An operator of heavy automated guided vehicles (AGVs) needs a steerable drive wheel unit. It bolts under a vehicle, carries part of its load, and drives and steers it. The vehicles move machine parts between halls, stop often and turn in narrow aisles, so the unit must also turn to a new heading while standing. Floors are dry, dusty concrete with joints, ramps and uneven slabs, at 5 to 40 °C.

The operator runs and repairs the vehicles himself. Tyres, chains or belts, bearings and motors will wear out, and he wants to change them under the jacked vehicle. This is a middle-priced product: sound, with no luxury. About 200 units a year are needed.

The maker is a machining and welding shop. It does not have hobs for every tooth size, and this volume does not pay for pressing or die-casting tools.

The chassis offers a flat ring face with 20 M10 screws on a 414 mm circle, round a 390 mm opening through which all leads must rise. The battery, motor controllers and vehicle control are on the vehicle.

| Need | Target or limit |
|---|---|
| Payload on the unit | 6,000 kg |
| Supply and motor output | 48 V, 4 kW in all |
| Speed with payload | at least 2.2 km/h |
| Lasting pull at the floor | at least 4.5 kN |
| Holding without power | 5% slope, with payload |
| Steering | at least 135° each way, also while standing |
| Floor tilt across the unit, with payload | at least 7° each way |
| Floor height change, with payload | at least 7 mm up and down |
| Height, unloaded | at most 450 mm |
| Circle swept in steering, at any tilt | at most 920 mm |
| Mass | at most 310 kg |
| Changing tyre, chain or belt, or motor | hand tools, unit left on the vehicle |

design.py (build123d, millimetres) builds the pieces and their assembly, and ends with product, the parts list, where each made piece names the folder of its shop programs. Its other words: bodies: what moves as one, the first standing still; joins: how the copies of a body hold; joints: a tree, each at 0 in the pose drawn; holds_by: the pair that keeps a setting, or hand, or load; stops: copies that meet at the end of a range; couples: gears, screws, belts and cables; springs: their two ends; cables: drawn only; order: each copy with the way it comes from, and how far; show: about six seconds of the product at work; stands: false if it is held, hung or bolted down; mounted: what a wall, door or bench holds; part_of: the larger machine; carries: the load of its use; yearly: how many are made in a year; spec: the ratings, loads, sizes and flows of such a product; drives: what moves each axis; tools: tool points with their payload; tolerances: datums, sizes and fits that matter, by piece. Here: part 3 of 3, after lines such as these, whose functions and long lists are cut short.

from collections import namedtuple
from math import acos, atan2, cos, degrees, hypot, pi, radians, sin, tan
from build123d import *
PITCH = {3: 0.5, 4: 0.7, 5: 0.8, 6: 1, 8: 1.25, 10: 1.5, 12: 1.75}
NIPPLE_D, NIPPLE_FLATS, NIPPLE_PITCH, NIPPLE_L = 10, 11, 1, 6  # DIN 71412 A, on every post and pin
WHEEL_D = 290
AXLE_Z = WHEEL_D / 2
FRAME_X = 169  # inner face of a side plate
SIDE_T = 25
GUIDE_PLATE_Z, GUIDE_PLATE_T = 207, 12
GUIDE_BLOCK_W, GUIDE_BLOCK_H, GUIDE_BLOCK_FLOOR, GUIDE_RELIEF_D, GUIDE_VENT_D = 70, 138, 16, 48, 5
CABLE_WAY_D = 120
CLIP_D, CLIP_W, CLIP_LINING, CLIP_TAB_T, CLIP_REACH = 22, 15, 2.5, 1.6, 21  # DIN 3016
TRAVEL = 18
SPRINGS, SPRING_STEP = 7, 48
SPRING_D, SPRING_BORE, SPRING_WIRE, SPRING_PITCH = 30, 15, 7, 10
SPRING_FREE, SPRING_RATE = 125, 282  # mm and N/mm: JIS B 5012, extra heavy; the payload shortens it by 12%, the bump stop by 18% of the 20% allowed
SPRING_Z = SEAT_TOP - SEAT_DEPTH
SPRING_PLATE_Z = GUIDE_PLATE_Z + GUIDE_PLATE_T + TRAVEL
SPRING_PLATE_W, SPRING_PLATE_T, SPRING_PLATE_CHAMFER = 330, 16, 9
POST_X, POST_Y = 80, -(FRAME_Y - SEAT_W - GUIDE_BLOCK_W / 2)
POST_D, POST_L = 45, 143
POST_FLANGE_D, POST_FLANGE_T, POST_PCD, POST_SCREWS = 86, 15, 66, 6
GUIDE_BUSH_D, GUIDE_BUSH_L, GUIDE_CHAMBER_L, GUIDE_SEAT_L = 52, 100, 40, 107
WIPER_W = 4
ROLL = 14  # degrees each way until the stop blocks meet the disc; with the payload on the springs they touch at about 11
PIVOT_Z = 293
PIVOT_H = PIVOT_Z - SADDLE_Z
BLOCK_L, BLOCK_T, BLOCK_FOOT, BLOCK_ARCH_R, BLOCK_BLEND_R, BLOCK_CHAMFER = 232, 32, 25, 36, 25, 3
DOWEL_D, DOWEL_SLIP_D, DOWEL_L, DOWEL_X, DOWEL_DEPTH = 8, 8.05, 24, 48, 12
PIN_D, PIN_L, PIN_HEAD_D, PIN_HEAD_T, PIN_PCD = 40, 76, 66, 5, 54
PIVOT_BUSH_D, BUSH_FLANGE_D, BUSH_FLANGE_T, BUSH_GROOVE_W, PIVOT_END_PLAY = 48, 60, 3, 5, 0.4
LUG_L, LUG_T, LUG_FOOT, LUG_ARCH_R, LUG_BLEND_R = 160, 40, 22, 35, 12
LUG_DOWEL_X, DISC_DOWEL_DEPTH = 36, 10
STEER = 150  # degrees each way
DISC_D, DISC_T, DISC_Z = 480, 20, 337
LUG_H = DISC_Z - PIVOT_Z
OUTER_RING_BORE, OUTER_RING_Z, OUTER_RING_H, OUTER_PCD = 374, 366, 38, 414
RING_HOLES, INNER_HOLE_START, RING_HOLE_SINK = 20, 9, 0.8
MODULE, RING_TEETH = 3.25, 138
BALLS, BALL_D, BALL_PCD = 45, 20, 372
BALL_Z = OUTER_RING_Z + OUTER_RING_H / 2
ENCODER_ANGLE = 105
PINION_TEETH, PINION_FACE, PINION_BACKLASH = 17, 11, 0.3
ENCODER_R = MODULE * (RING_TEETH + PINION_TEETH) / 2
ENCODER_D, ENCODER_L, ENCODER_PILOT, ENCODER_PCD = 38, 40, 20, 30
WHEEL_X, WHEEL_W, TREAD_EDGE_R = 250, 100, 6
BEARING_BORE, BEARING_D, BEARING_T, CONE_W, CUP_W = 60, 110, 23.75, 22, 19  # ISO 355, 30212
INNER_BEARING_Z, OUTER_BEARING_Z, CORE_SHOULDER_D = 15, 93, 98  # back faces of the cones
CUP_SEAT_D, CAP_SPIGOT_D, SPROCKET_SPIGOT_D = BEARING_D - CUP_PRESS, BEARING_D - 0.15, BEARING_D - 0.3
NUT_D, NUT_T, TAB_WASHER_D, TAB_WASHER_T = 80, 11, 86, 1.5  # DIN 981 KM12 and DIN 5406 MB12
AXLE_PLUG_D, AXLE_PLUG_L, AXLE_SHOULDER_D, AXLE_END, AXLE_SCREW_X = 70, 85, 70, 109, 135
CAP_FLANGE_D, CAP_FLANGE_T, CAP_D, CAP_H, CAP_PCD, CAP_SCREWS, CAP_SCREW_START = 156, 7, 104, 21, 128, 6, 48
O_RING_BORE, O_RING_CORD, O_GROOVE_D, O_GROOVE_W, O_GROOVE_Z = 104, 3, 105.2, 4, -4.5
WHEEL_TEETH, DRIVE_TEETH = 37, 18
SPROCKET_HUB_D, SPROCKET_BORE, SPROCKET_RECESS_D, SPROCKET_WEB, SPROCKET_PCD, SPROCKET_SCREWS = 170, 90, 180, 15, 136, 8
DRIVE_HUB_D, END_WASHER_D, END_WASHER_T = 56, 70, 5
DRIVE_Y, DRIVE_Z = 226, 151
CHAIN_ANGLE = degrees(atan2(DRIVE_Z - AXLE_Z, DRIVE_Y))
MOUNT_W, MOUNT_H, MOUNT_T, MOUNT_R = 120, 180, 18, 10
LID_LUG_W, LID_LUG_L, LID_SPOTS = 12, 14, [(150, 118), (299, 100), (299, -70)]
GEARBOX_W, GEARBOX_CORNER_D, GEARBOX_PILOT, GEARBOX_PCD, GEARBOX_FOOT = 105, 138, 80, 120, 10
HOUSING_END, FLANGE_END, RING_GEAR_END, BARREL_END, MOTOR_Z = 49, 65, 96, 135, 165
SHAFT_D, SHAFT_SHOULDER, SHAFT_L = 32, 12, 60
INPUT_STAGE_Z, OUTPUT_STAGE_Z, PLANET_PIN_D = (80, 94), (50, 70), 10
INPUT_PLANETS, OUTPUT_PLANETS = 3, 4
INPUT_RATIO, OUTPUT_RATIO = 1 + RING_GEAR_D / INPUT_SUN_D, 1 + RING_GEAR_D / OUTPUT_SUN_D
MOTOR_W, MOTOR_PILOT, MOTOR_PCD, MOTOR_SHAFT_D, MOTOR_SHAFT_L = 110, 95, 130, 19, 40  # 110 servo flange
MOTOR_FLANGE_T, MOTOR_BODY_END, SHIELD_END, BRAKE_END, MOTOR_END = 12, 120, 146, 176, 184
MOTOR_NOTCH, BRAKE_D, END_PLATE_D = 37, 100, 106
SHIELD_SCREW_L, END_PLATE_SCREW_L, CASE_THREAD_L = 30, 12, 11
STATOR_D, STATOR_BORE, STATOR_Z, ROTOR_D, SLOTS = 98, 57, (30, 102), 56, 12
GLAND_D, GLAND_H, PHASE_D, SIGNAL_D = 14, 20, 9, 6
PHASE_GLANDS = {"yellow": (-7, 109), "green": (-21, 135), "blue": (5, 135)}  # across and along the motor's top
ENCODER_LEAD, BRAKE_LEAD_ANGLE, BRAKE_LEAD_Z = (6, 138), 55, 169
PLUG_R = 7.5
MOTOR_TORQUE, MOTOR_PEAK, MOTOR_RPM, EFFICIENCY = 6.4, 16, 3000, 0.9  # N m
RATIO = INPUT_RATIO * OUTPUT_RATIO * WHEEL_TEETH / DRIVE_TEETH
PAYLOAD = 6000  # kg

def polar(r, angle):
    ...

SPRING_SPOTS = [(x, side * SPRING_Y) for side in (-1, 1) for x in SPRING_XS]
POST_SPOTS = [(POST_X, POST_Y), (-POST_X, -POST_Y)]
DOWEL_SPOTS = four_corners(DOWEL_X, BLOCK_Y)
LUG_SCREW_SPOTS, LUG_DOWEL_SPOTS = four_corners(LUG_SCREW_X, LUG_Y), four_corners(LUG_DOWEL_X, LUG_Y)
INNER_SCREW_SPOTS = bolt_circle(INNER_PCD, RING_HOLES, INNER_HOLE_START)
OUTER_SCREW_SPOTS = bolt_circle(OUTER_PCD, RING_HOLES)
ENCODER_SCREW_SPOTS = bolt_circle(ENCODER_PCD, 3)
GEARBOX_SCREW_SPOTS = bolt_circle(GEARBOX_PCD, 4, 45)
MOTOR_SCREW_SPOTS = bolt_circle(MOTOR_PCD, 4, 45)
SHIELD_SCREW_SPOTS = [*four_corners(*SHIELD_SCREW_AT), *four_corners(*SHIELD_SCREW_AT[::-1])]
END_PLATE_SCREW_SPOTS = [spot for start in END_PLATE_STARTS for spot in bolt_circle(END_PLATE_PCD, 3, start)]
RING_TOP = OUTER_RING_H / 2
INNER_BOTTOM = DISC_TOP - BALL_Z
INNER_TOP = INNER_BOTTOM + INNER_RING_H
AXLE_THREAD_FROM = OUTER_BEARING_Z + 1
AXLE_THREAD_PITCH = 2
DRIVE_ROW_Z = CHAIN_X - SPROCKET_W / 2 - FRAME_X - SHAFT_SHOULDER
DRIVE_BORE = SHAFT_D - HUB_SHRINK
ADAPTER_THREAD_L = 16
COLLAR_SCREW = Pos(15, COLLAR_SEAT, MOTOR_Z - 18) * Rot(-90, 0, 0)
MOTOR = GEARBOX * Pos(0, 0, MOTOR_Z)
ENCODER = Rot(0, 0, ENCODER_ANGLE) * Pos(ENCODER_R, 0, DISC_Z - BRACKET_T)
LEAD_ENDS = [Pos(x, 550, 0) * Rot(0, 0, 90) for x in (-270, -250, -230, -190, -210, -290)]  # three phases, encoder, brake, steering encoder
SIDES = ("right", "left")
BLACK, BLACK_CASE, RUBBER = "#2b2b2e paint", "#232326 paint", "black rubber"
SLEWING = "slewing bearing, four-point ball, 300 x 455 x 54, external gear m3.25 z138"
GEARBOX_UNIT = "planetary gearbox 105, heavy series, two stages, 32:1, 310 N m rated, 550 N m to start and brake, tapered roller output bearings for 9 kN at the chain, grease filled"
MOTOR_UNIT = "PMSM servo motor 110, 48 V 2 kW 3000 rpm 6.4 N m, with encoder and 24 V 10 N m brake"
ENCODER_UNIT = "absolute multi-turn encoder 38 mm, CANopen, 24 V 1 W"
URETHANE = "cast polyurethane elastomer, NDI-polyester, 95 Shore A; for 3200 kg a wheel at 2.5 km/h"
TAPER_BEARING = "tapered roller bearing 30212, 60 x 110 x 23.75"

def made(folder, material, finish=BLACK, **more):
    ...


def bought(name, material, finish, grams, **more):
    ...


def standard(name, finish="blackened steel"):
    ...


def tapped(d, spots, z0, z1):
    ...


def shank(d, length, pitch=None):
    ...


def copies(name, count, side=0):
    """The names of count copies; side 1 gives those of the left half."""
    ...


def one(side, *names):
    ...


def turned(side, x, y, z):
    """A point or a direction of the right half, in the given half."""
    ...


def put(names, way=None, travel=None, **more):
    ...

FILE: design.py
S355, C45, ALLOY, STEEL, ALUMINIUM = "structural steel S355", "steel C45", "alloy steel 42CrMo4", "bearing steel 100Cr6", "aluminium 6061-T6"
PIECES = {
    "Disc": made("disc", S355),
    "Stop dog": made("stop_dog", S355),
    "Flag": made("flag", "mild steel S235"),
    "Encoder bracket": made("encoder_bracket", "mild steel S235"),
    "Encoder pinion": made("encoder_pinion", C45, "blackened steel"),
    "Pivot lug": made("pivot_lug", S355),
    "Pivot bush": made("pivot_bush", "phosphor bronze", "bronze"),
    "Pivot block": made("pivot_block", C45),
    "Pivot pin": made("pivot_pin", ALLOY, "blackened steel"),
    "Spring plate": made("spring_plate", S355),
    "Guide post": made("guide_post", ALLOY, "blackened steel"),
    "Limit sleeve": made("limit_sleeve", C45, "blackened steel"),
    "Side plate": made("side_plate", S355),
    "Axle tube": made("axle_tube", S355),
    "Seat bar": made("seat_bar", S355),
    "Guide plate": made("guide_plate", S355),
    "Guide block": made("guide_block", S355),
    "Guide bush": made("guide_bush", "phosphor bronze", "bronze"),
    "Stop block": made("stop_block", S355),
    "Stub axle": made("stub_axle", ALLOY, "steel", threads=[{"male": True, "d": BEARING_BORE, "pitch": AXLE_THREAD_PITCH, "from": [0, 0, AXLE_THREAD_FROM], "to": [0, 0, AXLE_END]}]),
    "Wheel core": made("wheel_core", "ductile iron"),
    "Tread": made("tread", "rubber PU", "#f0b400 plastic", compound=URETHANE),  # only this compound carries the load
    "Hub cap": made("hub_cap", C45),
    "Wheel sprocket": made("wheel_sprocket", C45, "blackened steel"),
    "Drive sprocket": made("drive_sprocket", C45, "blackened steel"),
    "End washer": made("end_washer", "mild steel S235", "zinc steel"),
    "Gearbox plate": made("gearbox_plate", S355),
    "Chain rim": made("chain_rim", "mild steel S235"),
    "Lid lug": made("lid_lug", "mild steel S235"),
    "Chain lid": made("chain_lid", "mild steel S235"),

    "Toothed ring": bought(SLEWING, ALLOY, "steel", 12280, threads=tapped(10, OUTER_SCREW_SPOTS, -RING_TOP, RING_TOP)),
    "Inner ring": bought(SLEWING, ALLOY, "steel", 13650, threads=tapped(10, INNER_SCREW_SPOTS, INNER_BOTTOM, INNER_TOP)),
    "Ring ball": bought(SLEWING, STEEL, "chrome", 33),
    "Ball spacer": bought(SLEWING, "PA6", "white plastic", 3),
    "Upper ring seal": bought(SLEWING, "rubber NBR", "#565a68 plastic", 24),
    "Lower ring seal": bought(SLEWING, "rubber NBR", "#565a68 plastic", 15),
    "Grease nipple": bought(SLEWING, "mild steel S235", "zinc steel", 3),
    "Steering encoder": bought(ENCODER_UNIT, ALUMINIUM, "aluminium", 120, threads=tapped(3, ENCODER_SCREW_SPOTS, 0, -7)),
    "Steering encoder shaft": bought(ENCODER_UNIT, "stainless steel 303", "stainless steel", 8),
    "Spring": bought(f"die spring JIS B 5012 {SPRING_D} x {SPRING_BORE} x {SPRING_FREE} free, {SPRING_RATE} N/mm, chrome-silicon steel", "spring steel", "#161618 paint", 340),
    "Post wiper": bought(f"rod wiper {POST_D} x {GUIDE_BUSH_D} x {WIPER_W} NBR, metal cased", "rubber NBR", RUBBER, 5),
    **{name: bought("grease nipple DIN 71412 A M10 x 1", "mild steel S235", "zinc steel", 7, threads=shank(NIPPLE_D, NIPPLE_L, NIPPLE_PITCH)) for name in ("Post nipple", "Pin nipple")},
    "Cable clip": bought(f"cable clip DIN 3016-1 {CLIP_D} x {CLIP_W}, rubber lined", "steel DC01", RUBBER, 15),
    "Chain": bought("duplex roller chain ISO 606 12B-2, 19.05 mm pitch, 52 links with a connecting link", C45, "#55555a paint", 2400),
    "Wheel bearing cone": bought(TAPER_BEARING, STEEL, "steel", 350),
    "Wheel bearing rollers": bought(TAPER_BEARING, STEEL, "steel", 240),
    "Wheel bearing cup": bought(TAPER_BEARING, STEEL, "steel", 300),
    "Hub seal": bought("radial shaft seal DIN 3760 80 x 110 x 10 NBR", "rubber NBR", RUBBER, 65),
    "Cap seal": {"bought": f"ORING {O_RING_BORE}x{O_RING_CORD}", "material": "rubber NBR"},
    "Locknut": bought("locknut DIN 981 KM12, M60 x 2", C45, "steel", 175, threads=[{"male": False, "d": BEARING_BORE, "pitch": AXLE_THREAD_PITCH, "from": [0, 0, 0], "to": [0, 0, NUT_T]}]),
    "Tab washer": bought("tab washer DIN 5406 MB12", "steel DC01", "steel", 25),
    "Key": bought("parallel key DIN 6885 A 10 x 8 x 56", C45, "steel", 34),
    "Phase lug": bought("ring terminal DIN 46234 8-10, tinned copper, 90 A", "copper", "zinc steel", 9),
    "Signal plug": bought("plug M12 A-coded, 8 pins, shielded, 30 V 2 A", "PA6", "black plastic", 18),
    "Brake plug": bought("plug M12 T-coded, 4 pins, 63 V 12 A", "PA6", "black plastic", 18),
    "CAN plug": bought("plug M12 A-coded, 5 pins, shielded, 60 V 4 A", "PA6", "black plastic", 18),

    "Gearbox housing": bought(GEARBOX_UNIT, ALLOY, "nickel", 2440),
    "Gearbox flange": bought(GEARBOX_UNIT, ALLOY, BLACK_CASE, 630),
    "Gearbox ring gear": bought(GEARBOX_UNIT, ALLOY, "steel", 340),
    "Gearbox input housing": bought(GEARBOX_UNIT, ALLOY, "steel", 1280),
    "Gearbox adapter": bought(GEARBOX_UNIT, ALUMINIUM, "#48484d paint", 680, threads=tapped(8, MOTOR_SCREW_SPOTS, MOTOR_Z, MOTOR_Z - ADAPTER_THREAD_L)),
    "Gearbox seal": bought(GEARBOX_UNIT, "rubber NBR", RUBBER, 25),
    "Output bearing outer": bought(GEARBOX_UNIT, STEEL, "steel", 90),
    "Output bearing inner": bought(GEARBOX_UNIT, STEEL, "steel", 100),
    "Output bearing rollers": bought(GEARBOX_UNIT, STEEL, "steel", 80),
    "Input bearing outer": bought(GEARBOX_UNIT, STEEL, "steel", 80),
    "Input bearing inner": bought(GEARBOX_UNIT, STEEL, "steel", 38),
    "Output shaft": bought(GEARBOX_UNIT, ALLOY, "steel", 1160, threads=tapped(10, [(0, 0)], -SHAFT_SHOULDER - SHAFT_L, 28 - SHAFT_SHOULDER - SHAFT_L)),
    "Output planet": bought(GEARBOX_UNIT, ALLOY, "steel", 83),
    "First carrier": bought(GEARBOX_UNIT, ALLOY, "steel", 370),
    "Input planet": bought(GEARBOX_UNIT, ALLOY, "steel", 100),
    "Input sun": bought(GEARBOX_UNIT, ALLOY, "steel", 400, threads=[{"male": False, "d": 5, "pitch": PITCH[5], "from": (COLLAR_SCREW * Pos(0, 0, -7)).position, "to": (COLLAR_SCREW * Pos(0, 0, -22)).position}]),
    "Collar screw": bought(GEARBOX_UNIT, ALLOY, "blackened steel", 4, threads=shank(5, 16)),

    "Motor flange": bought(MOTOR_UNIT, ALUMINIUM, BLACK_CASE, 430),
    "Motor body": bought(MOTOR_UNIT, ALUMINIUM, "#6c706f paint", 920, threads=tapped(4, SHIELD_SCREW_SPOTS, MOTOR_BODY_END, MOTOR_BODY_END - CASE_THREAD_L)),
    "Motor rear shield": bought(MOTOR_UNIT, ALUMINIUM, "#555856 paint", 400),
    "Motor stator": bought(MOTOR_UNIT, "electrical steel M270-35A", "steel", 2000),
    "Motor winding": bought(MOTOR_UNIT, "copper", "copper", 950),
    "Motor rotor": bought(MOTOR_UNIT, C45, "steel", 1700),
    "Motor seal": bought(MOTOR_UNIT, "rubber NBR", RUBBER, 8),
    "Motor bearing outer": bought(MOTOR_UNIT, STEEL, "steel", 75),
    "Motor bearing inner": bought(MOTOR_UNIT, STEEL, "steel", 31),
    "Motor encoder": bought(MOTOR_UNIT, "FR4", "green plastic", 20),
    "Motor encoder ring": bought(MOTOR_UNIT, C45, "blackened steel", 15),
    "Brake": bought(MOTOR_UNIT, "mild steel S235", "zinc steel", 1170, threads=tapped(4, END_PLATE_SCREW_SPOTS, BRAKE_END, BRAKE_END - CASE_THREAD_L)),
    "Brake coil": bought(MOTOR_UNIT, "copper", "copper", 220),
    "Brake disc": bought(MOTOR_UNIT, "bakelite", "brown plastic", 60),
    "Motor end plate": bought(MOTOR_UNIT, ALUMINIUM, "#a8a495 paint", 190),
    "Shield screw": bought(MOTOR_UNIT, ALLOY, "blackened steel", 4, threads=shank(4, SHIELD_SCREW_L)),
    "End plate screw": bought(MOTOR_UNIT, ALLOY, "blackened steel", 2, threads=shank(4, END_PLATE_SCREW_L)),
    "Phase gland": bought(MOTOR_UNIT, "stainless steel 304", "chrome", 12),
    "Signal gland": bought(MOTOR_UNIT, "stainless steel 304", "chrome", 9),

    "Dog screw": standard("ISO10642 M10x20"),
    "Ring screw": standard("ISO4762 M10x40"),
    "Flag screw": standard("ISO7380 M5x16", "zinc steel"),
    "Encoder screw": standard("ISO4762 M3x10"),
    "Pinion set screw": standard("ISO4026 M4x6"),
    "Pin screw": standard("ISO4762 M5x16"),
    "Limit screw": standard("ISO4762 M12x50"),
    "Axle screw": standard("ISO4762 M12x16"),
    "Clamp screw": standard("ISO7380 M10x25", "zinc steel"),
    "Tension screw": standard("ISO7380 M8x40", "zinc steel"),
    "Cap washer": standard("ISO7089 M8"),
    "Clamp washer": standard("ISO7089 M10", "zinc steel"),
    **{name: standard(f"ISO2338 {DOWEL_D}x{DOWEL_L}", "steel") for name in ("Block dowel", "Lug dowel")},
    **{name: standard("ISO7089 M12") for name in ("Block washer", "Lug washer", "Limit washer")},
    **{name: standard("ISO4762 M12x40") for name in ("Block screw", "Lug screw")},
    **{name: standard("ISO4762 M10x30") for name in ("Post screw", "Sprocket screw", "End screw, thread lock")},
    **{name: standard("ISO4762 M8x25") for name in ("Cap screw", "Gearbox screw", "Motor screw")},
    **{name: standard("ISO4762 M6x16") for name in ("Bracket screw", "Clip screw", "Lid screw")},
}

SLEWING_PARTS = ["Inner ring-1", *copies("Ring ball", BALLS), *copies("Ball spacer", BALLS), "Upper ring seal-1", *copies("Grease nipple", 2)]
UP, DOWN = [0, 0, 1], [0, 0, -1]


def gearbox_parts(side):
    """What stands still, and what turns with the output shaft, the first carrier and the input."""
    return ([*one(side, "Gearbox housing", "Gearbox flange", "Gearbox ring gear", "Gearbox input housing", "Gearbox adapter", "Gearbox seal", "Input bearing outer"), *copies("Output bearing outer", 2, side)],
            [*one(side, "Output shaft"), *copies("Output planet", OUTPUT_PLANETS, side), *copies("Output bearing inner", 2, side), *copies("Output bearing rollers", 2, side)],
            [*one(side, "First carrier"), *copies("Input planet", INPUT_PLANETS, side)],
            one(side, "Input sun", "Collar screw", "Input bearing inner"))


def motor_parts(side):
    """What stands still, and what turns."""
    return ([*one(side, "Motor flange", "Motor body", "Motor rear shield", "Motor stator", "Motor winding", "Motor seal", "Motor encoder", "Brake", "Brake coil", "Motor end plate", "Signal gland"),
             *copies("Motor bearing outer", 2, side), *copies("Phase gland", 3, side), *copies("Shield screw", len(SHIELD_SCREW_SPOTS), side),
             *copies("End plate screw", len(END_PLATE_SCREW_SPOTS), side)],
            [*one(side, "Motor rotor", "Motor encoder ring", "Brake disc"), *copies("Motor bearing inner", 2, side)])


def frame_parts(side):
    return [*one(side, "Side plate", "Seat bar", "Guide block", "Guide bush", "Post wiper", "Stub axle", "Axle screw", "Tab washer", "Locknut", "Gearbox plate", "Chain", "Signal plug", "Brake plug"),
            *[name for piece in ("Stop block", "Wheel bearing cone", "Tension screw", "Limit sleeve", "Limit washer", "Limit screw") for name in copies(piece, 2, side)],
            *[name for piece in ("Clamp washer", "Clamp screw", "Gearbox screw", "Motor screw") for name in copies(piece, 4, side)],
            *one(side, "Chain rim", "Chain lid"), *copies("Lid lug", len(LID_SPOTS), side), *copies("Lid screw", len(LID_SPOTS), side),
            *copies("Phase lug", 3, side), *copies("Spring", SPRINGS, side), *gearbox_parts(side)[0], *motor_parts(side)[0]]


def drive_bodies(side):
    name, gears = SIDES[side], gearbox_parts(side)
    return {f"{name} wheel": [*one(side, "Wheel core", "Tread", "Hub cap", "Cap seal", "Hub seal", "Wheel sprocket"), *copies("Wheel bearing cup", 2, side), *copies("Wheel bearing rollers", 2, side),
                              *copies("Cap washer", CAP_SCREWS, side), *copies("Cap screw", CAP_SCREWS, side), *copies("Sprocket screw", SPROCKET_SCREWS, side)],
            f"{name} output": [*gears[1], *one(side, "Drive sprocket", "Key", "End washer", "End screw, thread lock")],
            f"{name} carrier": gears[2],
            f"{name} rotor": [*motor_parts(side)[1], *gears[3]]}


def drive_joints(side):
    name = SIDES[side]
    hinge = lambda body, *place: {"name": f"{name} {body}", "type": "hinge", "on": "frame", "moves": f"{name} {body}", "at": turned(side, *place), "axis": [-1, 0, 0]}
    return [hinge("wheel", WHEEL_X + WHEEL_W / 2, 0, AXLE_Z), hinge("output", FRAME_X, DRIVE_Y, DRIVE_Z), hinge("carrier", FRAME_X - INPUT_STAGE_Z[0], DRIVE_Y, DRIVE_Z),
            hinge("rotor", FRAME_X - MOTOR_Z - STATOR_Z[0], DRIVE_Y, DRIVE_Z)]


def drive_couples(side):
    name = SIDES[side]
    return [{"follows": f"{name} output", "drive": f"{name} wheel", "ratio": WHEEL_TEETH / DRIVE_TEETH, "between": one(side, "Drive sprocket", "Wheel sprocket"), "belt": f"Chain-{side + 1}"},
            {"follows": f"{name} carrier", "drive": f"{name} output", "ratio": OUTPUT_RATIO, "between": [f"First carrier-{side + 1}", copies("Output planet", OUTPUT_PLANETS, side)[0]], "unit": True},
            {"follows": f"{name} rotor", "drive": f"{name} carrier", "ratio": INPUT_RATIO, "between": [f"Input sun-{side + 1}", copies("Input planet", INPUT_PLANETS, side)[0]], "unit": True}]


def half_joins(side):
    plate, block, rim, core = one(side, "Side plate", "Guide block", "Chain rim", "Wheel core")
    welds = [(plate, "Axle tube-1"), (plate, "Guide plate-1"), (plate, "Seat bar-1"), (plate, "Seat bar-2"), *[(plate, stop) for stop in copies("Stop block", 2, side)],
             (block, "Guide plate-1"), (block, f"Seat bar-{side + 1}"), (rim, plate), *[(lug, rim) for lug in copies("Lid lug", len(LID_SPOTS), side)]]  # MAG fillet welds
    presses = [*[(name, block) for name in one(side, "Guide bush", "Post wiper")], one(side, "Pivot bush", "Pivot lug"), (f"Stub axle-{side + 1}", "Axle tube-1"), (f"Hub seal-{side + 1}", core),
               one(side, "Drive sprocket", "Output shaft"), one(side, "Cap seal", "Hub cap"),  # the O-ring is only stretched into its groove
               *[(cup, core) for cup in copies("Wheel bearing cup", 2, side)],
               *[(dowel, host) for name, host in (("Block dowel", "Spring plate-1"), ("Lug dowel", "Disc-1")) for dowel in copies(name, 2, side)]]
    return [*[[*pair, "weld"] for pair in welds], *[[*pair, "press"] for pair in presses], [f"Tread-{side + 1}", core, "overmould"], [*one(side, "Input sun", "Motor rotor"), "clamp"]]


def wheel_steps(side):
    name, out, back = f"{SIDES[side]} wheel unit", turned(side, 1, 0, 0), turned(side, -1, 0, 0)
    cups, cones = copies("Wheel bearing cup", 2, side), [list(pair) for pair in zip(copies("Wheel bearing cone", 2, side), copies("Wheel bearing rollers", 2, side))]
    return [put(one(side, "Stub axle"), out, 100), put(one(side, "Axle screw"), DOWN, 40),
            {"group": name, "steps": [put(one(side, "Wheel core")), put(one(side, "Tread"), in_place="poured"), put(cups[:1], back, 50), put(cups[1:], out, 50), put(cones[0], back, 50),
                                      put(one(side, "Hub seal"), back, 25), put(one(side, "Wheel sprocket"), back, 20), put(copies("Sprocket screw", SPROCKET_SCREWS, side), back, 45)]},
            put([f"@{name}"], out, 170), put(cones[1], out, 50), put(one(side, "Tab washer"), out, 30), put(one(side, "Locknut"), out, 30),  # the tab is bent up after the nut is set
            {"group": f"{SIDES[side]} cap", "steps": [put(one(side, "Hub cap")), put(one(side, "Cap seal"), back, 15)]}, put([f"@{SIDES[side]} cap"], out, 30),
            put(copies("Cap washer", CAP_SCREWS, side), out, 25), put(copies("Cap screw", CAP_SCREWS, side), out, 35)]


def lug_steps(side):
    name = f"{SIDES[side]} lug unit"
    return [{"group": name, "steps": [put(one(side, "Pivot lug")), put(one(side, "Pivot bush"), turned(side, 0, -1, 0), 50)]}, put([f"@{name}"], DOWN, 25)]


def drive_steps(side):
    name, out, back = f"{SIDES[side]} drive", turned(side, 1, 0, 0), turned(side, -1, 0, 0)
    screws = [put([screw], path=[turned(side, -26, 0, 0), turned(side, 0, -x, y)]) for screw, (x, y) in zip(copies("Gearbox screw", 4, side), GEARBOX_SCREW_SPOTS)]  # by a ball-end key
    return [{"group": name, "steps": [put(one(side, "Gearbox plate")), put(sum(gearbox_parts(side), []), back, 80), *screws, put(sum(motor_parts(side), []), back, 50),
                                      put(copies("Motor screw", 4, side), back, 190), put(one(side, "Key"), turned(side, 0, *polar(1, CHAIN_ANGLE)), 15)]},
            put([f"@{name}"], back, 90), put(copies("Clamp washer", 4, side), out, 10), put(copies("Clamp screw", 4, side), out, 30),
            put(one(side, "Drive sprocket"), out, 75), put(one(side, "End washer"), out, 10), put(one(side, "End screw, thread lock"), out, 35),
            put(one(side, "Chain"), in_place="wound"), put(copies("Tension screw", 2, side), turned(side, 0, 1, 0), 45),
            put(one(side, "Chain lid"), out, 30), put(copies("Lid screw", len(LID_SPOTS), side), out, 25)]

# Every screw goes in with medium thread lock, except the clamp and tension screws, which are set again in service.
# Bushes and bearings are greased; in service the bushes are greased again, through the nipples on their posts and pins.
# The springs go in 5 mm longer than drawn, and the limit screws draw the spring plate down on them
ORDER = [
    {"group": "frame weldment", "steps": [put(["Guide plate-1"]), put(copies("Guide block", 2), DOWN, 20), put(copies("Seat bar", 2), DOWN, 60), put(["Side plate-1"], [1, 0, 0], 40),
                                          put(["Axle tube-1"], [-1, 0, 0], 400), put(["Side plate-2"], [-1, 0, 0], 40), put(copies("Stop block", 4), UP, 20),
                                          put(["Chain rim-1"], [1, 0, 0], 70), put(copies("Lid lug", len(LID_SPOTS)), [1, 0, 0], 30),
                                          put(["Chain rim-2"], [-1, 0, 0], 70), put(copies("Lid lug", len(LID_SPOTS), 1), [-1, 0, 0], 30)]},
    put(["@frame weldment"]), put(copies("Guide bush", 2), UP, 130), put(copies("Post wiper", 2), UP, 20),
    *wheel_steps(0), *wheel_steps(1),
    put(copies("Spring", 2 * SPRINGS), UP, 120), put(copies("Limit sleeve", 4), UP, 50),
    {"group": "saddle unit", "steps": [put(["Spring plate-1"]), put(copies("Block dowel", 4), UP, 25), put(copies("Pivot block", 2), UP, 25), put(copies("Block washer", 8), UP, 20),
                                       put(copies("Block screw", 8), UP, 50), put(copies("Cable clip", 2), UP, 20), put(copies("Clip screw", 2), UP, 25)]},
    put(["@saddle unit"], UP, 70), put(copies("Guide post", 2), UP, 160), put(copies("Post screw", 2 * POST_SCREWS), UP, 40), put(copies("Post nipple", 2), UP, 20),
    put(copies("Limit washer", 4), UP, 20), put(copies("Limit screw", 4), UP, 60),
    *drive_steps(0), *drive_steps(1),
    {"group": "turntable unit", "steps": [
        put(["Disc-1"]), put(copies("Lug dowel", 4), DOWN, 25), *lug_steps(0), *lug_steps(1), put(copies("Lug washer", 4), DOWN, 20), put(copies("Lug screw", 4), DOWN, 50),
        put(["Stop dog-2"], UP, 20), put(copies("Dog screw", 2, 1), UP, 25), put(["Flag-1"], UP, 20), put(copies("Flag screw", 2), UP, 25),
        {"group": "slewing bearing", "steps": [put(["Toothed ring-1", "Lower ring seal-1", *SLEWING_PARTS]), put(["Stop dog-1"], DOWN, 20), put(copies("Dog screw", 2), DOWN, 25)]},
        put(["@slewing bearing"], UP, 30), put(copies("Ring screw", RING_HOLES), DOWN, 50),
        {"group": "encoder unit", "steps": [put(["Encoder bracket-1"]), put(["Steering encoder-1", "Steering encoder shaft-1"], DOWN, 30), put(copies("Encoder screw", 3), UP, 25),
                                            put(["Encoder pinion-1"], UP, 25), put(["Pinion set screw-1"], [*polar(1, ENCODER_ANGLE + 180 / PINION_TEETH), 0], 15)]},
        put(["@encoder unit"], [*polar(1, ENCODER_ANGLE), 0], 70), put(copies("Bracket screw", 2), DOWN, 25)]},
    put(["@turntable unit"], UP, 100),
    put(["Pivot pin-1"], [0, -1, 0], 90), put(["Pivot pin-2"], [0, 1, 0], 90),
    put([*copies("Pin screw", 3), "Pin nipple-1"], [0, -1, 0], 25), put([*copies("Pin screw", 3, 1), "Pin nipple-2"], [0, 1, 0], 25),
    put([*copies("Phase lug", 6), *copies("Signal plug", 2), *copies("Brake plug", 2), "CAN plug-1"], UP, 20),
]

# The leads, 1.2 to 1.6 m long, are coiled and tied for shipping. In the vehicle each drive's leads run to their clip on the spring plate and rise through the disc
# and the ring's bore, which takes 0.6 m and leaves the rest for the steering loop.
# Rails, all from the vehicle: 48 V from its lithium battery, 50 A lasting and 110 A peak to each of two servo drives, each behind a 63 A fuse; 24 V, 3 A, fused; 5 V, 0.2 A from each drive.
# Each motor: U, V, W from its servo drive by the yellow, green and blue leads (10 mm2) and ring terminals.
# Each motor encoder: 5 V and RS-485 from that drive by a black lead and the signal plug (1: 0 V, 2: 5 V, 3 and 4: data).
# Each brake: 24 V, 0.8 A from that drive's brake output by a second black lead and the brake plug (1: 24 V, 3: 0 V).
# Steering encoder: 24 V and CAN from the vehicle's controller by a third one and the CAN plug (CiA 303-1; 1: shield, 2: 24 V, 3: 0 V, 4 and 5: CAN high and low).
# None of the three kinds of plug goes into another's socket.
# The vehicle's two-channel stop circuit takes the torque off both drives together and cuts both brake outputs, so that the brakes close.
COIL = Plane(origin=(-167, 388, 68), x_dir=(-0.8, -0.6, 0), z_dir=(-0.36, 0.48, 0.8))
COIL_WAY = [(10, 83, 11), (-35, 86, 11), (-75, 92, 9), (-115, 97, 4), *[(a, 100, 0) for a in range(-150, -391, -30)], (-425, 92, 0), (-460, 83, 0), (-490, 76, 0),
            *[(a, 73, 0) for a in range(-520, -731, -30)], (-765, 78, 9), (-785, 100, 10)]  # angle, radius and lift of the outermost lead
COIL_TIES = (5, 140)
PHASE_WAYS = {"yellow": [(-123, 239, 251), (-150, 247, 242), (-166, 262, 215), (-180, 280, 177), (-195, 292, 123)],
              "green": [(-143, 257, 247), (-158, 272, 231), (-166, 280, 193), (-177, 290, 153), (-192, 304, 113)],
              "blue": [(-147, 227, 251), (-170, 247, 238), (-182, 265, 203), (-188, 284, 160), (-188, 302, 117)]}
BRAKE_WAY = [(-186, 200, 223), (-200, 232, 229), (-198, 285, 209), (-184, 325, 171), (-171, 356, 127), (-176, 373, 79)]
# The signal leads lie under the phase leads; the motor's two come out across the middle of the coil. Angle, radius and lift:
ENCODER_INTO_COIL, BRAKE_INTO_COIL = [(55, 108, 6), (20, 110, 0), (-15, 108, 0), (-50, 98, -7)], [(-38, 36, -9), (-62, 64, -14), (-90, 81, -14)]
STEERING_INTO_COIL = [(20, 117, 0), (-15, 115, 0), (-50, 106, -5)]
ENCODER_TAIL = [(130, 72, -8), (120, 62, -8), (115, 50, -8), (126, 28, -6), (185, 22, 2), (240, 55, 9), (252, 95, 10)]
BRAKE_TAIL = [(134, 79, -14), (116, 69, -14), (106, 50, -13), (112, 28, -9), (190, 7, 0), (255, 52, 9), (262, 95, 10)]
SLEEVES = {"yellow": "#f2e313 plastic", "green": "#0f9a45 plastic", "blue": "#1462d6 plastic"}
SHRINK_SLEEVE = "#e2473f plastic"


def spot(place, x=0, y=0, z=0):
    return [round(v, 1) for v in (place * Pos(x, y, z)).position]


def in_coil(angle, r, lift=0):
    return spot(COIL.location, *polar(r, angle), lift)


def coiled(way):
    return [in_coil(*point) for point in way]


def spiral(r, lift, first, last):
    """A signal lead, which moves inward by its own width in a turn."""
    return [in_coil(angle, r + (SIGNAL_D + 1) * angle / 360, lift) for angle in range(first, last - 1, -30)]


def lead_end(i, height):
    return [spot(LEAD_ENDS[i], x, 0, height) for x in (-50, -21)]


def cable(side, d, finish, points):
    return {"d": d, "finish": finish, "through": [["frame", turned(side, *p)] for p in points]}


def sleeved(side, d, finish, points, *spans):
    """A lead, and the shrink sleeves that cover it from one of its points to another."""
    lead, sleeves = cable(side, d, finish, points), []
    for first, last in spans:
        for i in range(first, last + 1):
            lead["through"][i].append(turned(side, *(Vector(points[i + 1]) - Vector(points[i - 1])).normalized()))
        sleeves.append({"d": d + 1.5, "finish": SHRINK_SLEEVE, "through": [lead["through"][i] for i in range(first, last + 1)]})
    return [lead, *sleeves]


def harness(side):
    leads = []
    for i, (colour, (x, z)) in enumerate(PHASE_GLANDS.items()):
        root = [spot(MOTOR, x, MOTOR_W / 2 + up, z) for up in (-8, GLAND_H / 2, GLAND_H)]
        coil = [in_coil(angle, r - PHASE_D * i, lift) for angle, r, lift in COIL_WAY]
        leads += sleeved(side, PHASE_D, SLEEVES[colour], [*root, *PHASE_WAYS[colour], *coil, *lead_end(i, 5)], (2, 4))
    encoder = [spot(MOTOR, -MOTOR_W / 2 - out, *ENCODER_LEAD) for out in (-18, 0, GLAND_H)]
    brake = [spot(MOTOR, *polar(BRAKE_D / 2 + out, BRAKE_LEAD_ANGLE), BRAKE_LEAD_Z) for out in (-11, 0, 14)]
    encoder += [(-146, 318, 141), *coiled(ENCODER_INTO_COIL), *spiral(88, -8, -90, -570), *coiled(ENCODER_TAIL)]
    brake += [*BRAKE_WAY, *coiled(BRAKE_INTO_COIL), *spiral(88, -14, -120, -570), *coiled(BRAKE_TAIL)]
    leads += sleeved(side, SIGNAL_D, RUBBER, [*encoder, *lead_end(3, PLUG_R)], (2, 4), (-7, -6))
    leads += sleeved(side, SIGNAL_D, RUBBER, [*brake, *lead_end(4, PLUG_R)], (1, 3), (-7, -6))
    ties = [[in_coil(angle, r, lift) for r, lift in ((78, 17), (104, 10), (107, -7), (82, -19), (49, -5), (52, 10), (76, 17))] for angle in COIL_TIES]
    return leads + [cable(side, 3, "black plastic", tie) for tie in ties]


STEERING_LEAD = cable(0, SIGNAL_D, RUBBER, [(-110, 345, 215), (-190, 330, 135), *coiled(STEERING_INTO_COIL), *spiral(97, -8, -90, -360), in_coil(-385, 97, -7), in_coil(-408, 116, 0), *lead_end(5, PLUG_R)])
STEERING_LEAD["through"][:0] = [["turntable", spot(ENCODER, ENCODER_D / 2 + out, 0, 12 - ENCODER_L)] for out in (-2, 12, 24)]
CABLES = [*harness(0), *harness(1), STEERING_LEAD]


def bore_fit(z, d, x=0, y=0, size="H7", **more):
    return {"at": [x, y, z], "d": d, "size": size, "ra": 1.6, **more}


def fits(datums, *features):
    return {"general": "ISO 2768-mK", "datums": datums, "features": list(features)}


def dowel_fits(d, spots):
    return [{"at": list(spot), "d": d, "size": "H7", "position": 0.05} for spot in spots]


def pillow_fits(bore, length, foot, height, thick, dowel_x):
    """A pivot block or lug: its bore, its inner face and its dowel holes hold to the foot and the other face."""
    return fits([[0, -height, -thick / 2], [length / 4, foot / 2 - height, 0]], bore_fit(-thick / 2, bore, position=0.05), {"at": [length / 4, foot / 2 - height, -thick], "place": 0.05},
                *dowel_fits(DOWEL_SLIP_D, [(x, 5 - height, -thick / 2) for x in (-dowel_x, dowel_x)]))


TOLERANCES = {
    "Wheel core": fits([[SPROCKET_HUB_D / 2 - 10, 0, 0], [CUP_SEAT_D / 2, 0, INNER_BEARING_Z + 10]], *[bore_fit(z, CUP_SEAT_D, size="JS7") for z in (INNER_BEARING_Z + 10, OUTER_BEARING_Z - 10)]),
    "Axle tube": fits([[AXLE_PLUG_D / 2 + 5, 0, FRAME_X + SIDE_T]], *[bore_fit(way * FRAME_X, AXLE_PLUG_D) for way in (-1, 1)]),
    # Both bush seats are bored in one set-up of the welded frame, and their position holds to each other.
    "Guide block": fits([[GUIDE_BLOCK_W / 2 - 3, GUIDE_BLOCK_W / 2 - 3, 0]], bore_fit(-GUIDE_BUSH_L / 2, GUIDE_BUSH_D, position=0.05)),
    "Spring plate": fits([[0, CABLE_WAY_D, SPRING_PLATE_T]], *[bore_fit(SPRING_PLATE_T / 2, POST_D, x, y, position=0.05) for x, y in POST_SPOTS],
                         *dowel_fits(DOWEL_D, [(x, y, SPRING_PLATE_T - 5) for x, y in DOWEL_SPOTS])),
    "Disc": fits([[0, CABLE_WAY_D / 2 + 20, 0]], *dowel_fits(DOWEL_D, [(x, y, 5) for x, y in LUG_DOWEL_SPOTS])),
    "Pivot block": pillow_fits(PIN_D, BLOCK_L, BLOCK_FOOT, PIVOT_H, BLOCK_T, DOWEL_X),
    "Pivot lug": pillow_fits(PIVOT_BUSH_D, LUG_L, LUG_FOOT, LUG_H, LUG_T, LUG_DOWEL_X),
    "Gearbox plate": fits([[0, MOUNT_H / 3, 0]], bore_fit(MOUNT_T / 2, GEARBOX_PILOT)),
    "Drive sprocket": fits([[0, DRIVE_HUB_D / 2 - 5, 0]], bore_fit(DRIVE_ROW_Z, DRIVE_BORE, size="JS6")),
}

SWIVEL = 60
WHEEL_TURN = SWIVEL * (WHEEL_X + WHEEL_W / 2) / (WHEEL_D / 2)
product = {
    "name": "AGV differential steering drive wheel unit",
    "yearly": 200,
    "part_of": "heavy-duty automated guided vehicle",
    "stands": False,
    "mounted": ["Toothed ring-1"],
    "pieces": PIECES,
    "bodies": {
        "chassis ring": ["Toothed ring-1", "Lower ring seal-1", "Stop dog-1", *copies("Dog screw", 2)],
        "turntable": ["Disc-1", *SLEWING_PARTS, "Stop dog-2", *copies("Dog screw", 2, 1), *copies("Ring screw", RING_HOLES), "Flag-1", *copies("Flag screw", 2), "Encoder bracket-1", *copies("Bracket screw", 2),
                      "Steering encoder-1", *copies("Encoder screw", 3), *copies("Pivot lug", 2), *copies("Pivot bush", 2), *copies("Lug dowel", 4), *copies("Lug washer", 4), *copies("Lug screw", 4)],
        "pinion": ["Encoder pinion-1", "Steering encoder shaft-1", "Pinion set screw-1"],
        "saddle": ["Spring plate-1", *copies("Pivot block", 2), *copies("Pivot pin", 2), *copies("Pin screw", 6), *copies("Block dowel", 4), *copies("Block washer", 8), *copies("Block screw", 8),
                   *copies("Post screw", 2 * POST_SCREWS), *[name for piece in ("Guide post", "Post nipple", "Pin nipple", "Cable clip", "Clip screw") for name in copies(piece, 2)]],
        "frame": ["Guide plate-1", "Axle tube-1", "CAN plug-1", *frame_parts(0), *frame_parts(1)],
        **drive_bodies(0), **drive_bodies(1),
    },
    "joins": [*half_joins(0), *half_joins(1)],
    "joints": [
        # The wheels turn this axis through the floor when their speeds differ, and their brakes hold it; it is listed with no drive
        {"name": "steering", "type": "hinge", "on": "chassis ring", "moves": "turntable", "at": [0, 0, BALL_Z], "axis": UP, "range": [-STEER, STEER]},
        {"name": "encoder", "type": "hinge", "on": "turntable", "moves": "pinion", "at": [*polar(ENCODER_R, ENCODER_ANGLE), DISC_Z], "axis": UP},
        {"name": "axle roll", "type": "hinge", "on": "turntable", "moves": "saddle", "at": [0, 0, PIVOT_Z], "axis": [0, 1, 0], "range": [-ROLL, ROLL], "holds_by": "load"},
        {"name": "suspension", "type": "slide", "on": "saddle", "moves": "frame", "at": [POST_X, POST_Y, GUIDE_PLATE_Z], "axis": UP, "range": [0, TRAVEL]},
        *drive_joints(0), *drive_joints(1),
    ],
    "stops": [
        *[{"joint": "steering", "at": end, "between": ["Stop dog-2", "Stop dog-1"]} for end in (-STEER, STEER)],
        *[{"joint": "axle roll", "at": end, "between": [block, "Disc-1"]} for end, block in ((-ROLL, "Stop block-1"), (ROLL, "Stop block-3"))],
        {"joint": "suspension", "at": 0, "between": ["Limit washer-1", "Spring plate-1"]},
        {"joint": "suspension", "at": TRAVEL, "between": ["Guide plate-1", "Spring plate-1"]},
    ],
    "couples": [{"follows": "encoder", "drive": "steering", "ratio": RING_TEETH / PINION_TEETH, "between": ["Encoder pinion-1", "Toothed ring-1"]}, *drive_couples(0), *drive_couples(1)],
    "springs": [{"copy": f"Spring-{i + 1}", "from": ["frame", [x, y, SPRING_Z]], "to": ["saddle", [x, y, SPRING_PLATE_Z]]} for i, (x, y) in enumerate(SPRING_SPOTS)],
    # Swivelling on the spot under the payload is peak duty for a few seconds where the floor grips well.
    "drives": [{"joint": f"{name} wheel", "by": one(side, "Motor stator", "Motor rotor"), "rated": round(MOTOR_TORQUE * RATIO * EFFICIENCY), "peak": round(MOTOR_PEAK * RATIO * EFFICIENCY),
                "speed": round(6 * MOTOR_RPM / RATIO), "brake": True} for side, name in enumerate(SIDES)],
    "tools": [{"on": "Toothed ring-1", "at": [0, 0, OUTER_RING_Z + OUTER_RING_H], "payload_kg": PAYLOAD}],
    # The load passes from the wheels through the springs; the posts and their bushes take the forces of driving and braking.
    "carries": [{"on": copies("Tread", 2), "newtons": round(9.81 * PAYLOAD, -2), "way": UP}],
    "tolerances": TOLERANCES,
    "cables": CABLES,
    "order": ORDER,
    "show": [
        {"move": {"right wheel": 270, "left wheel": 270}, "seconds": 1.5},
        {"move": {"steering": SWIVEL, "right wheel": 270 + WHEEL_TURN, "left wheel": 270 - WHEEL_TURN}, "seconds": 1.5},
        {"move": {"suspension": 10, "axle roll": 4}, "seconds": 0.6},
        {"move": {"axle roll": -4}, "seconds": 0.7},
        {"move": {"suspension": 0, "axle roll": 0}, "seconds": 0.6},
        {"move": {"steering": 0, "right wheel": 270, "left wheel": 270}, "seconds": 1.5},
    ],
    "spec": {"grams": 284000, "mates": [["Toothed ring-1", f"PCD {OUTER_PCD}"]], "volts": 48, "watts": 4000},
}
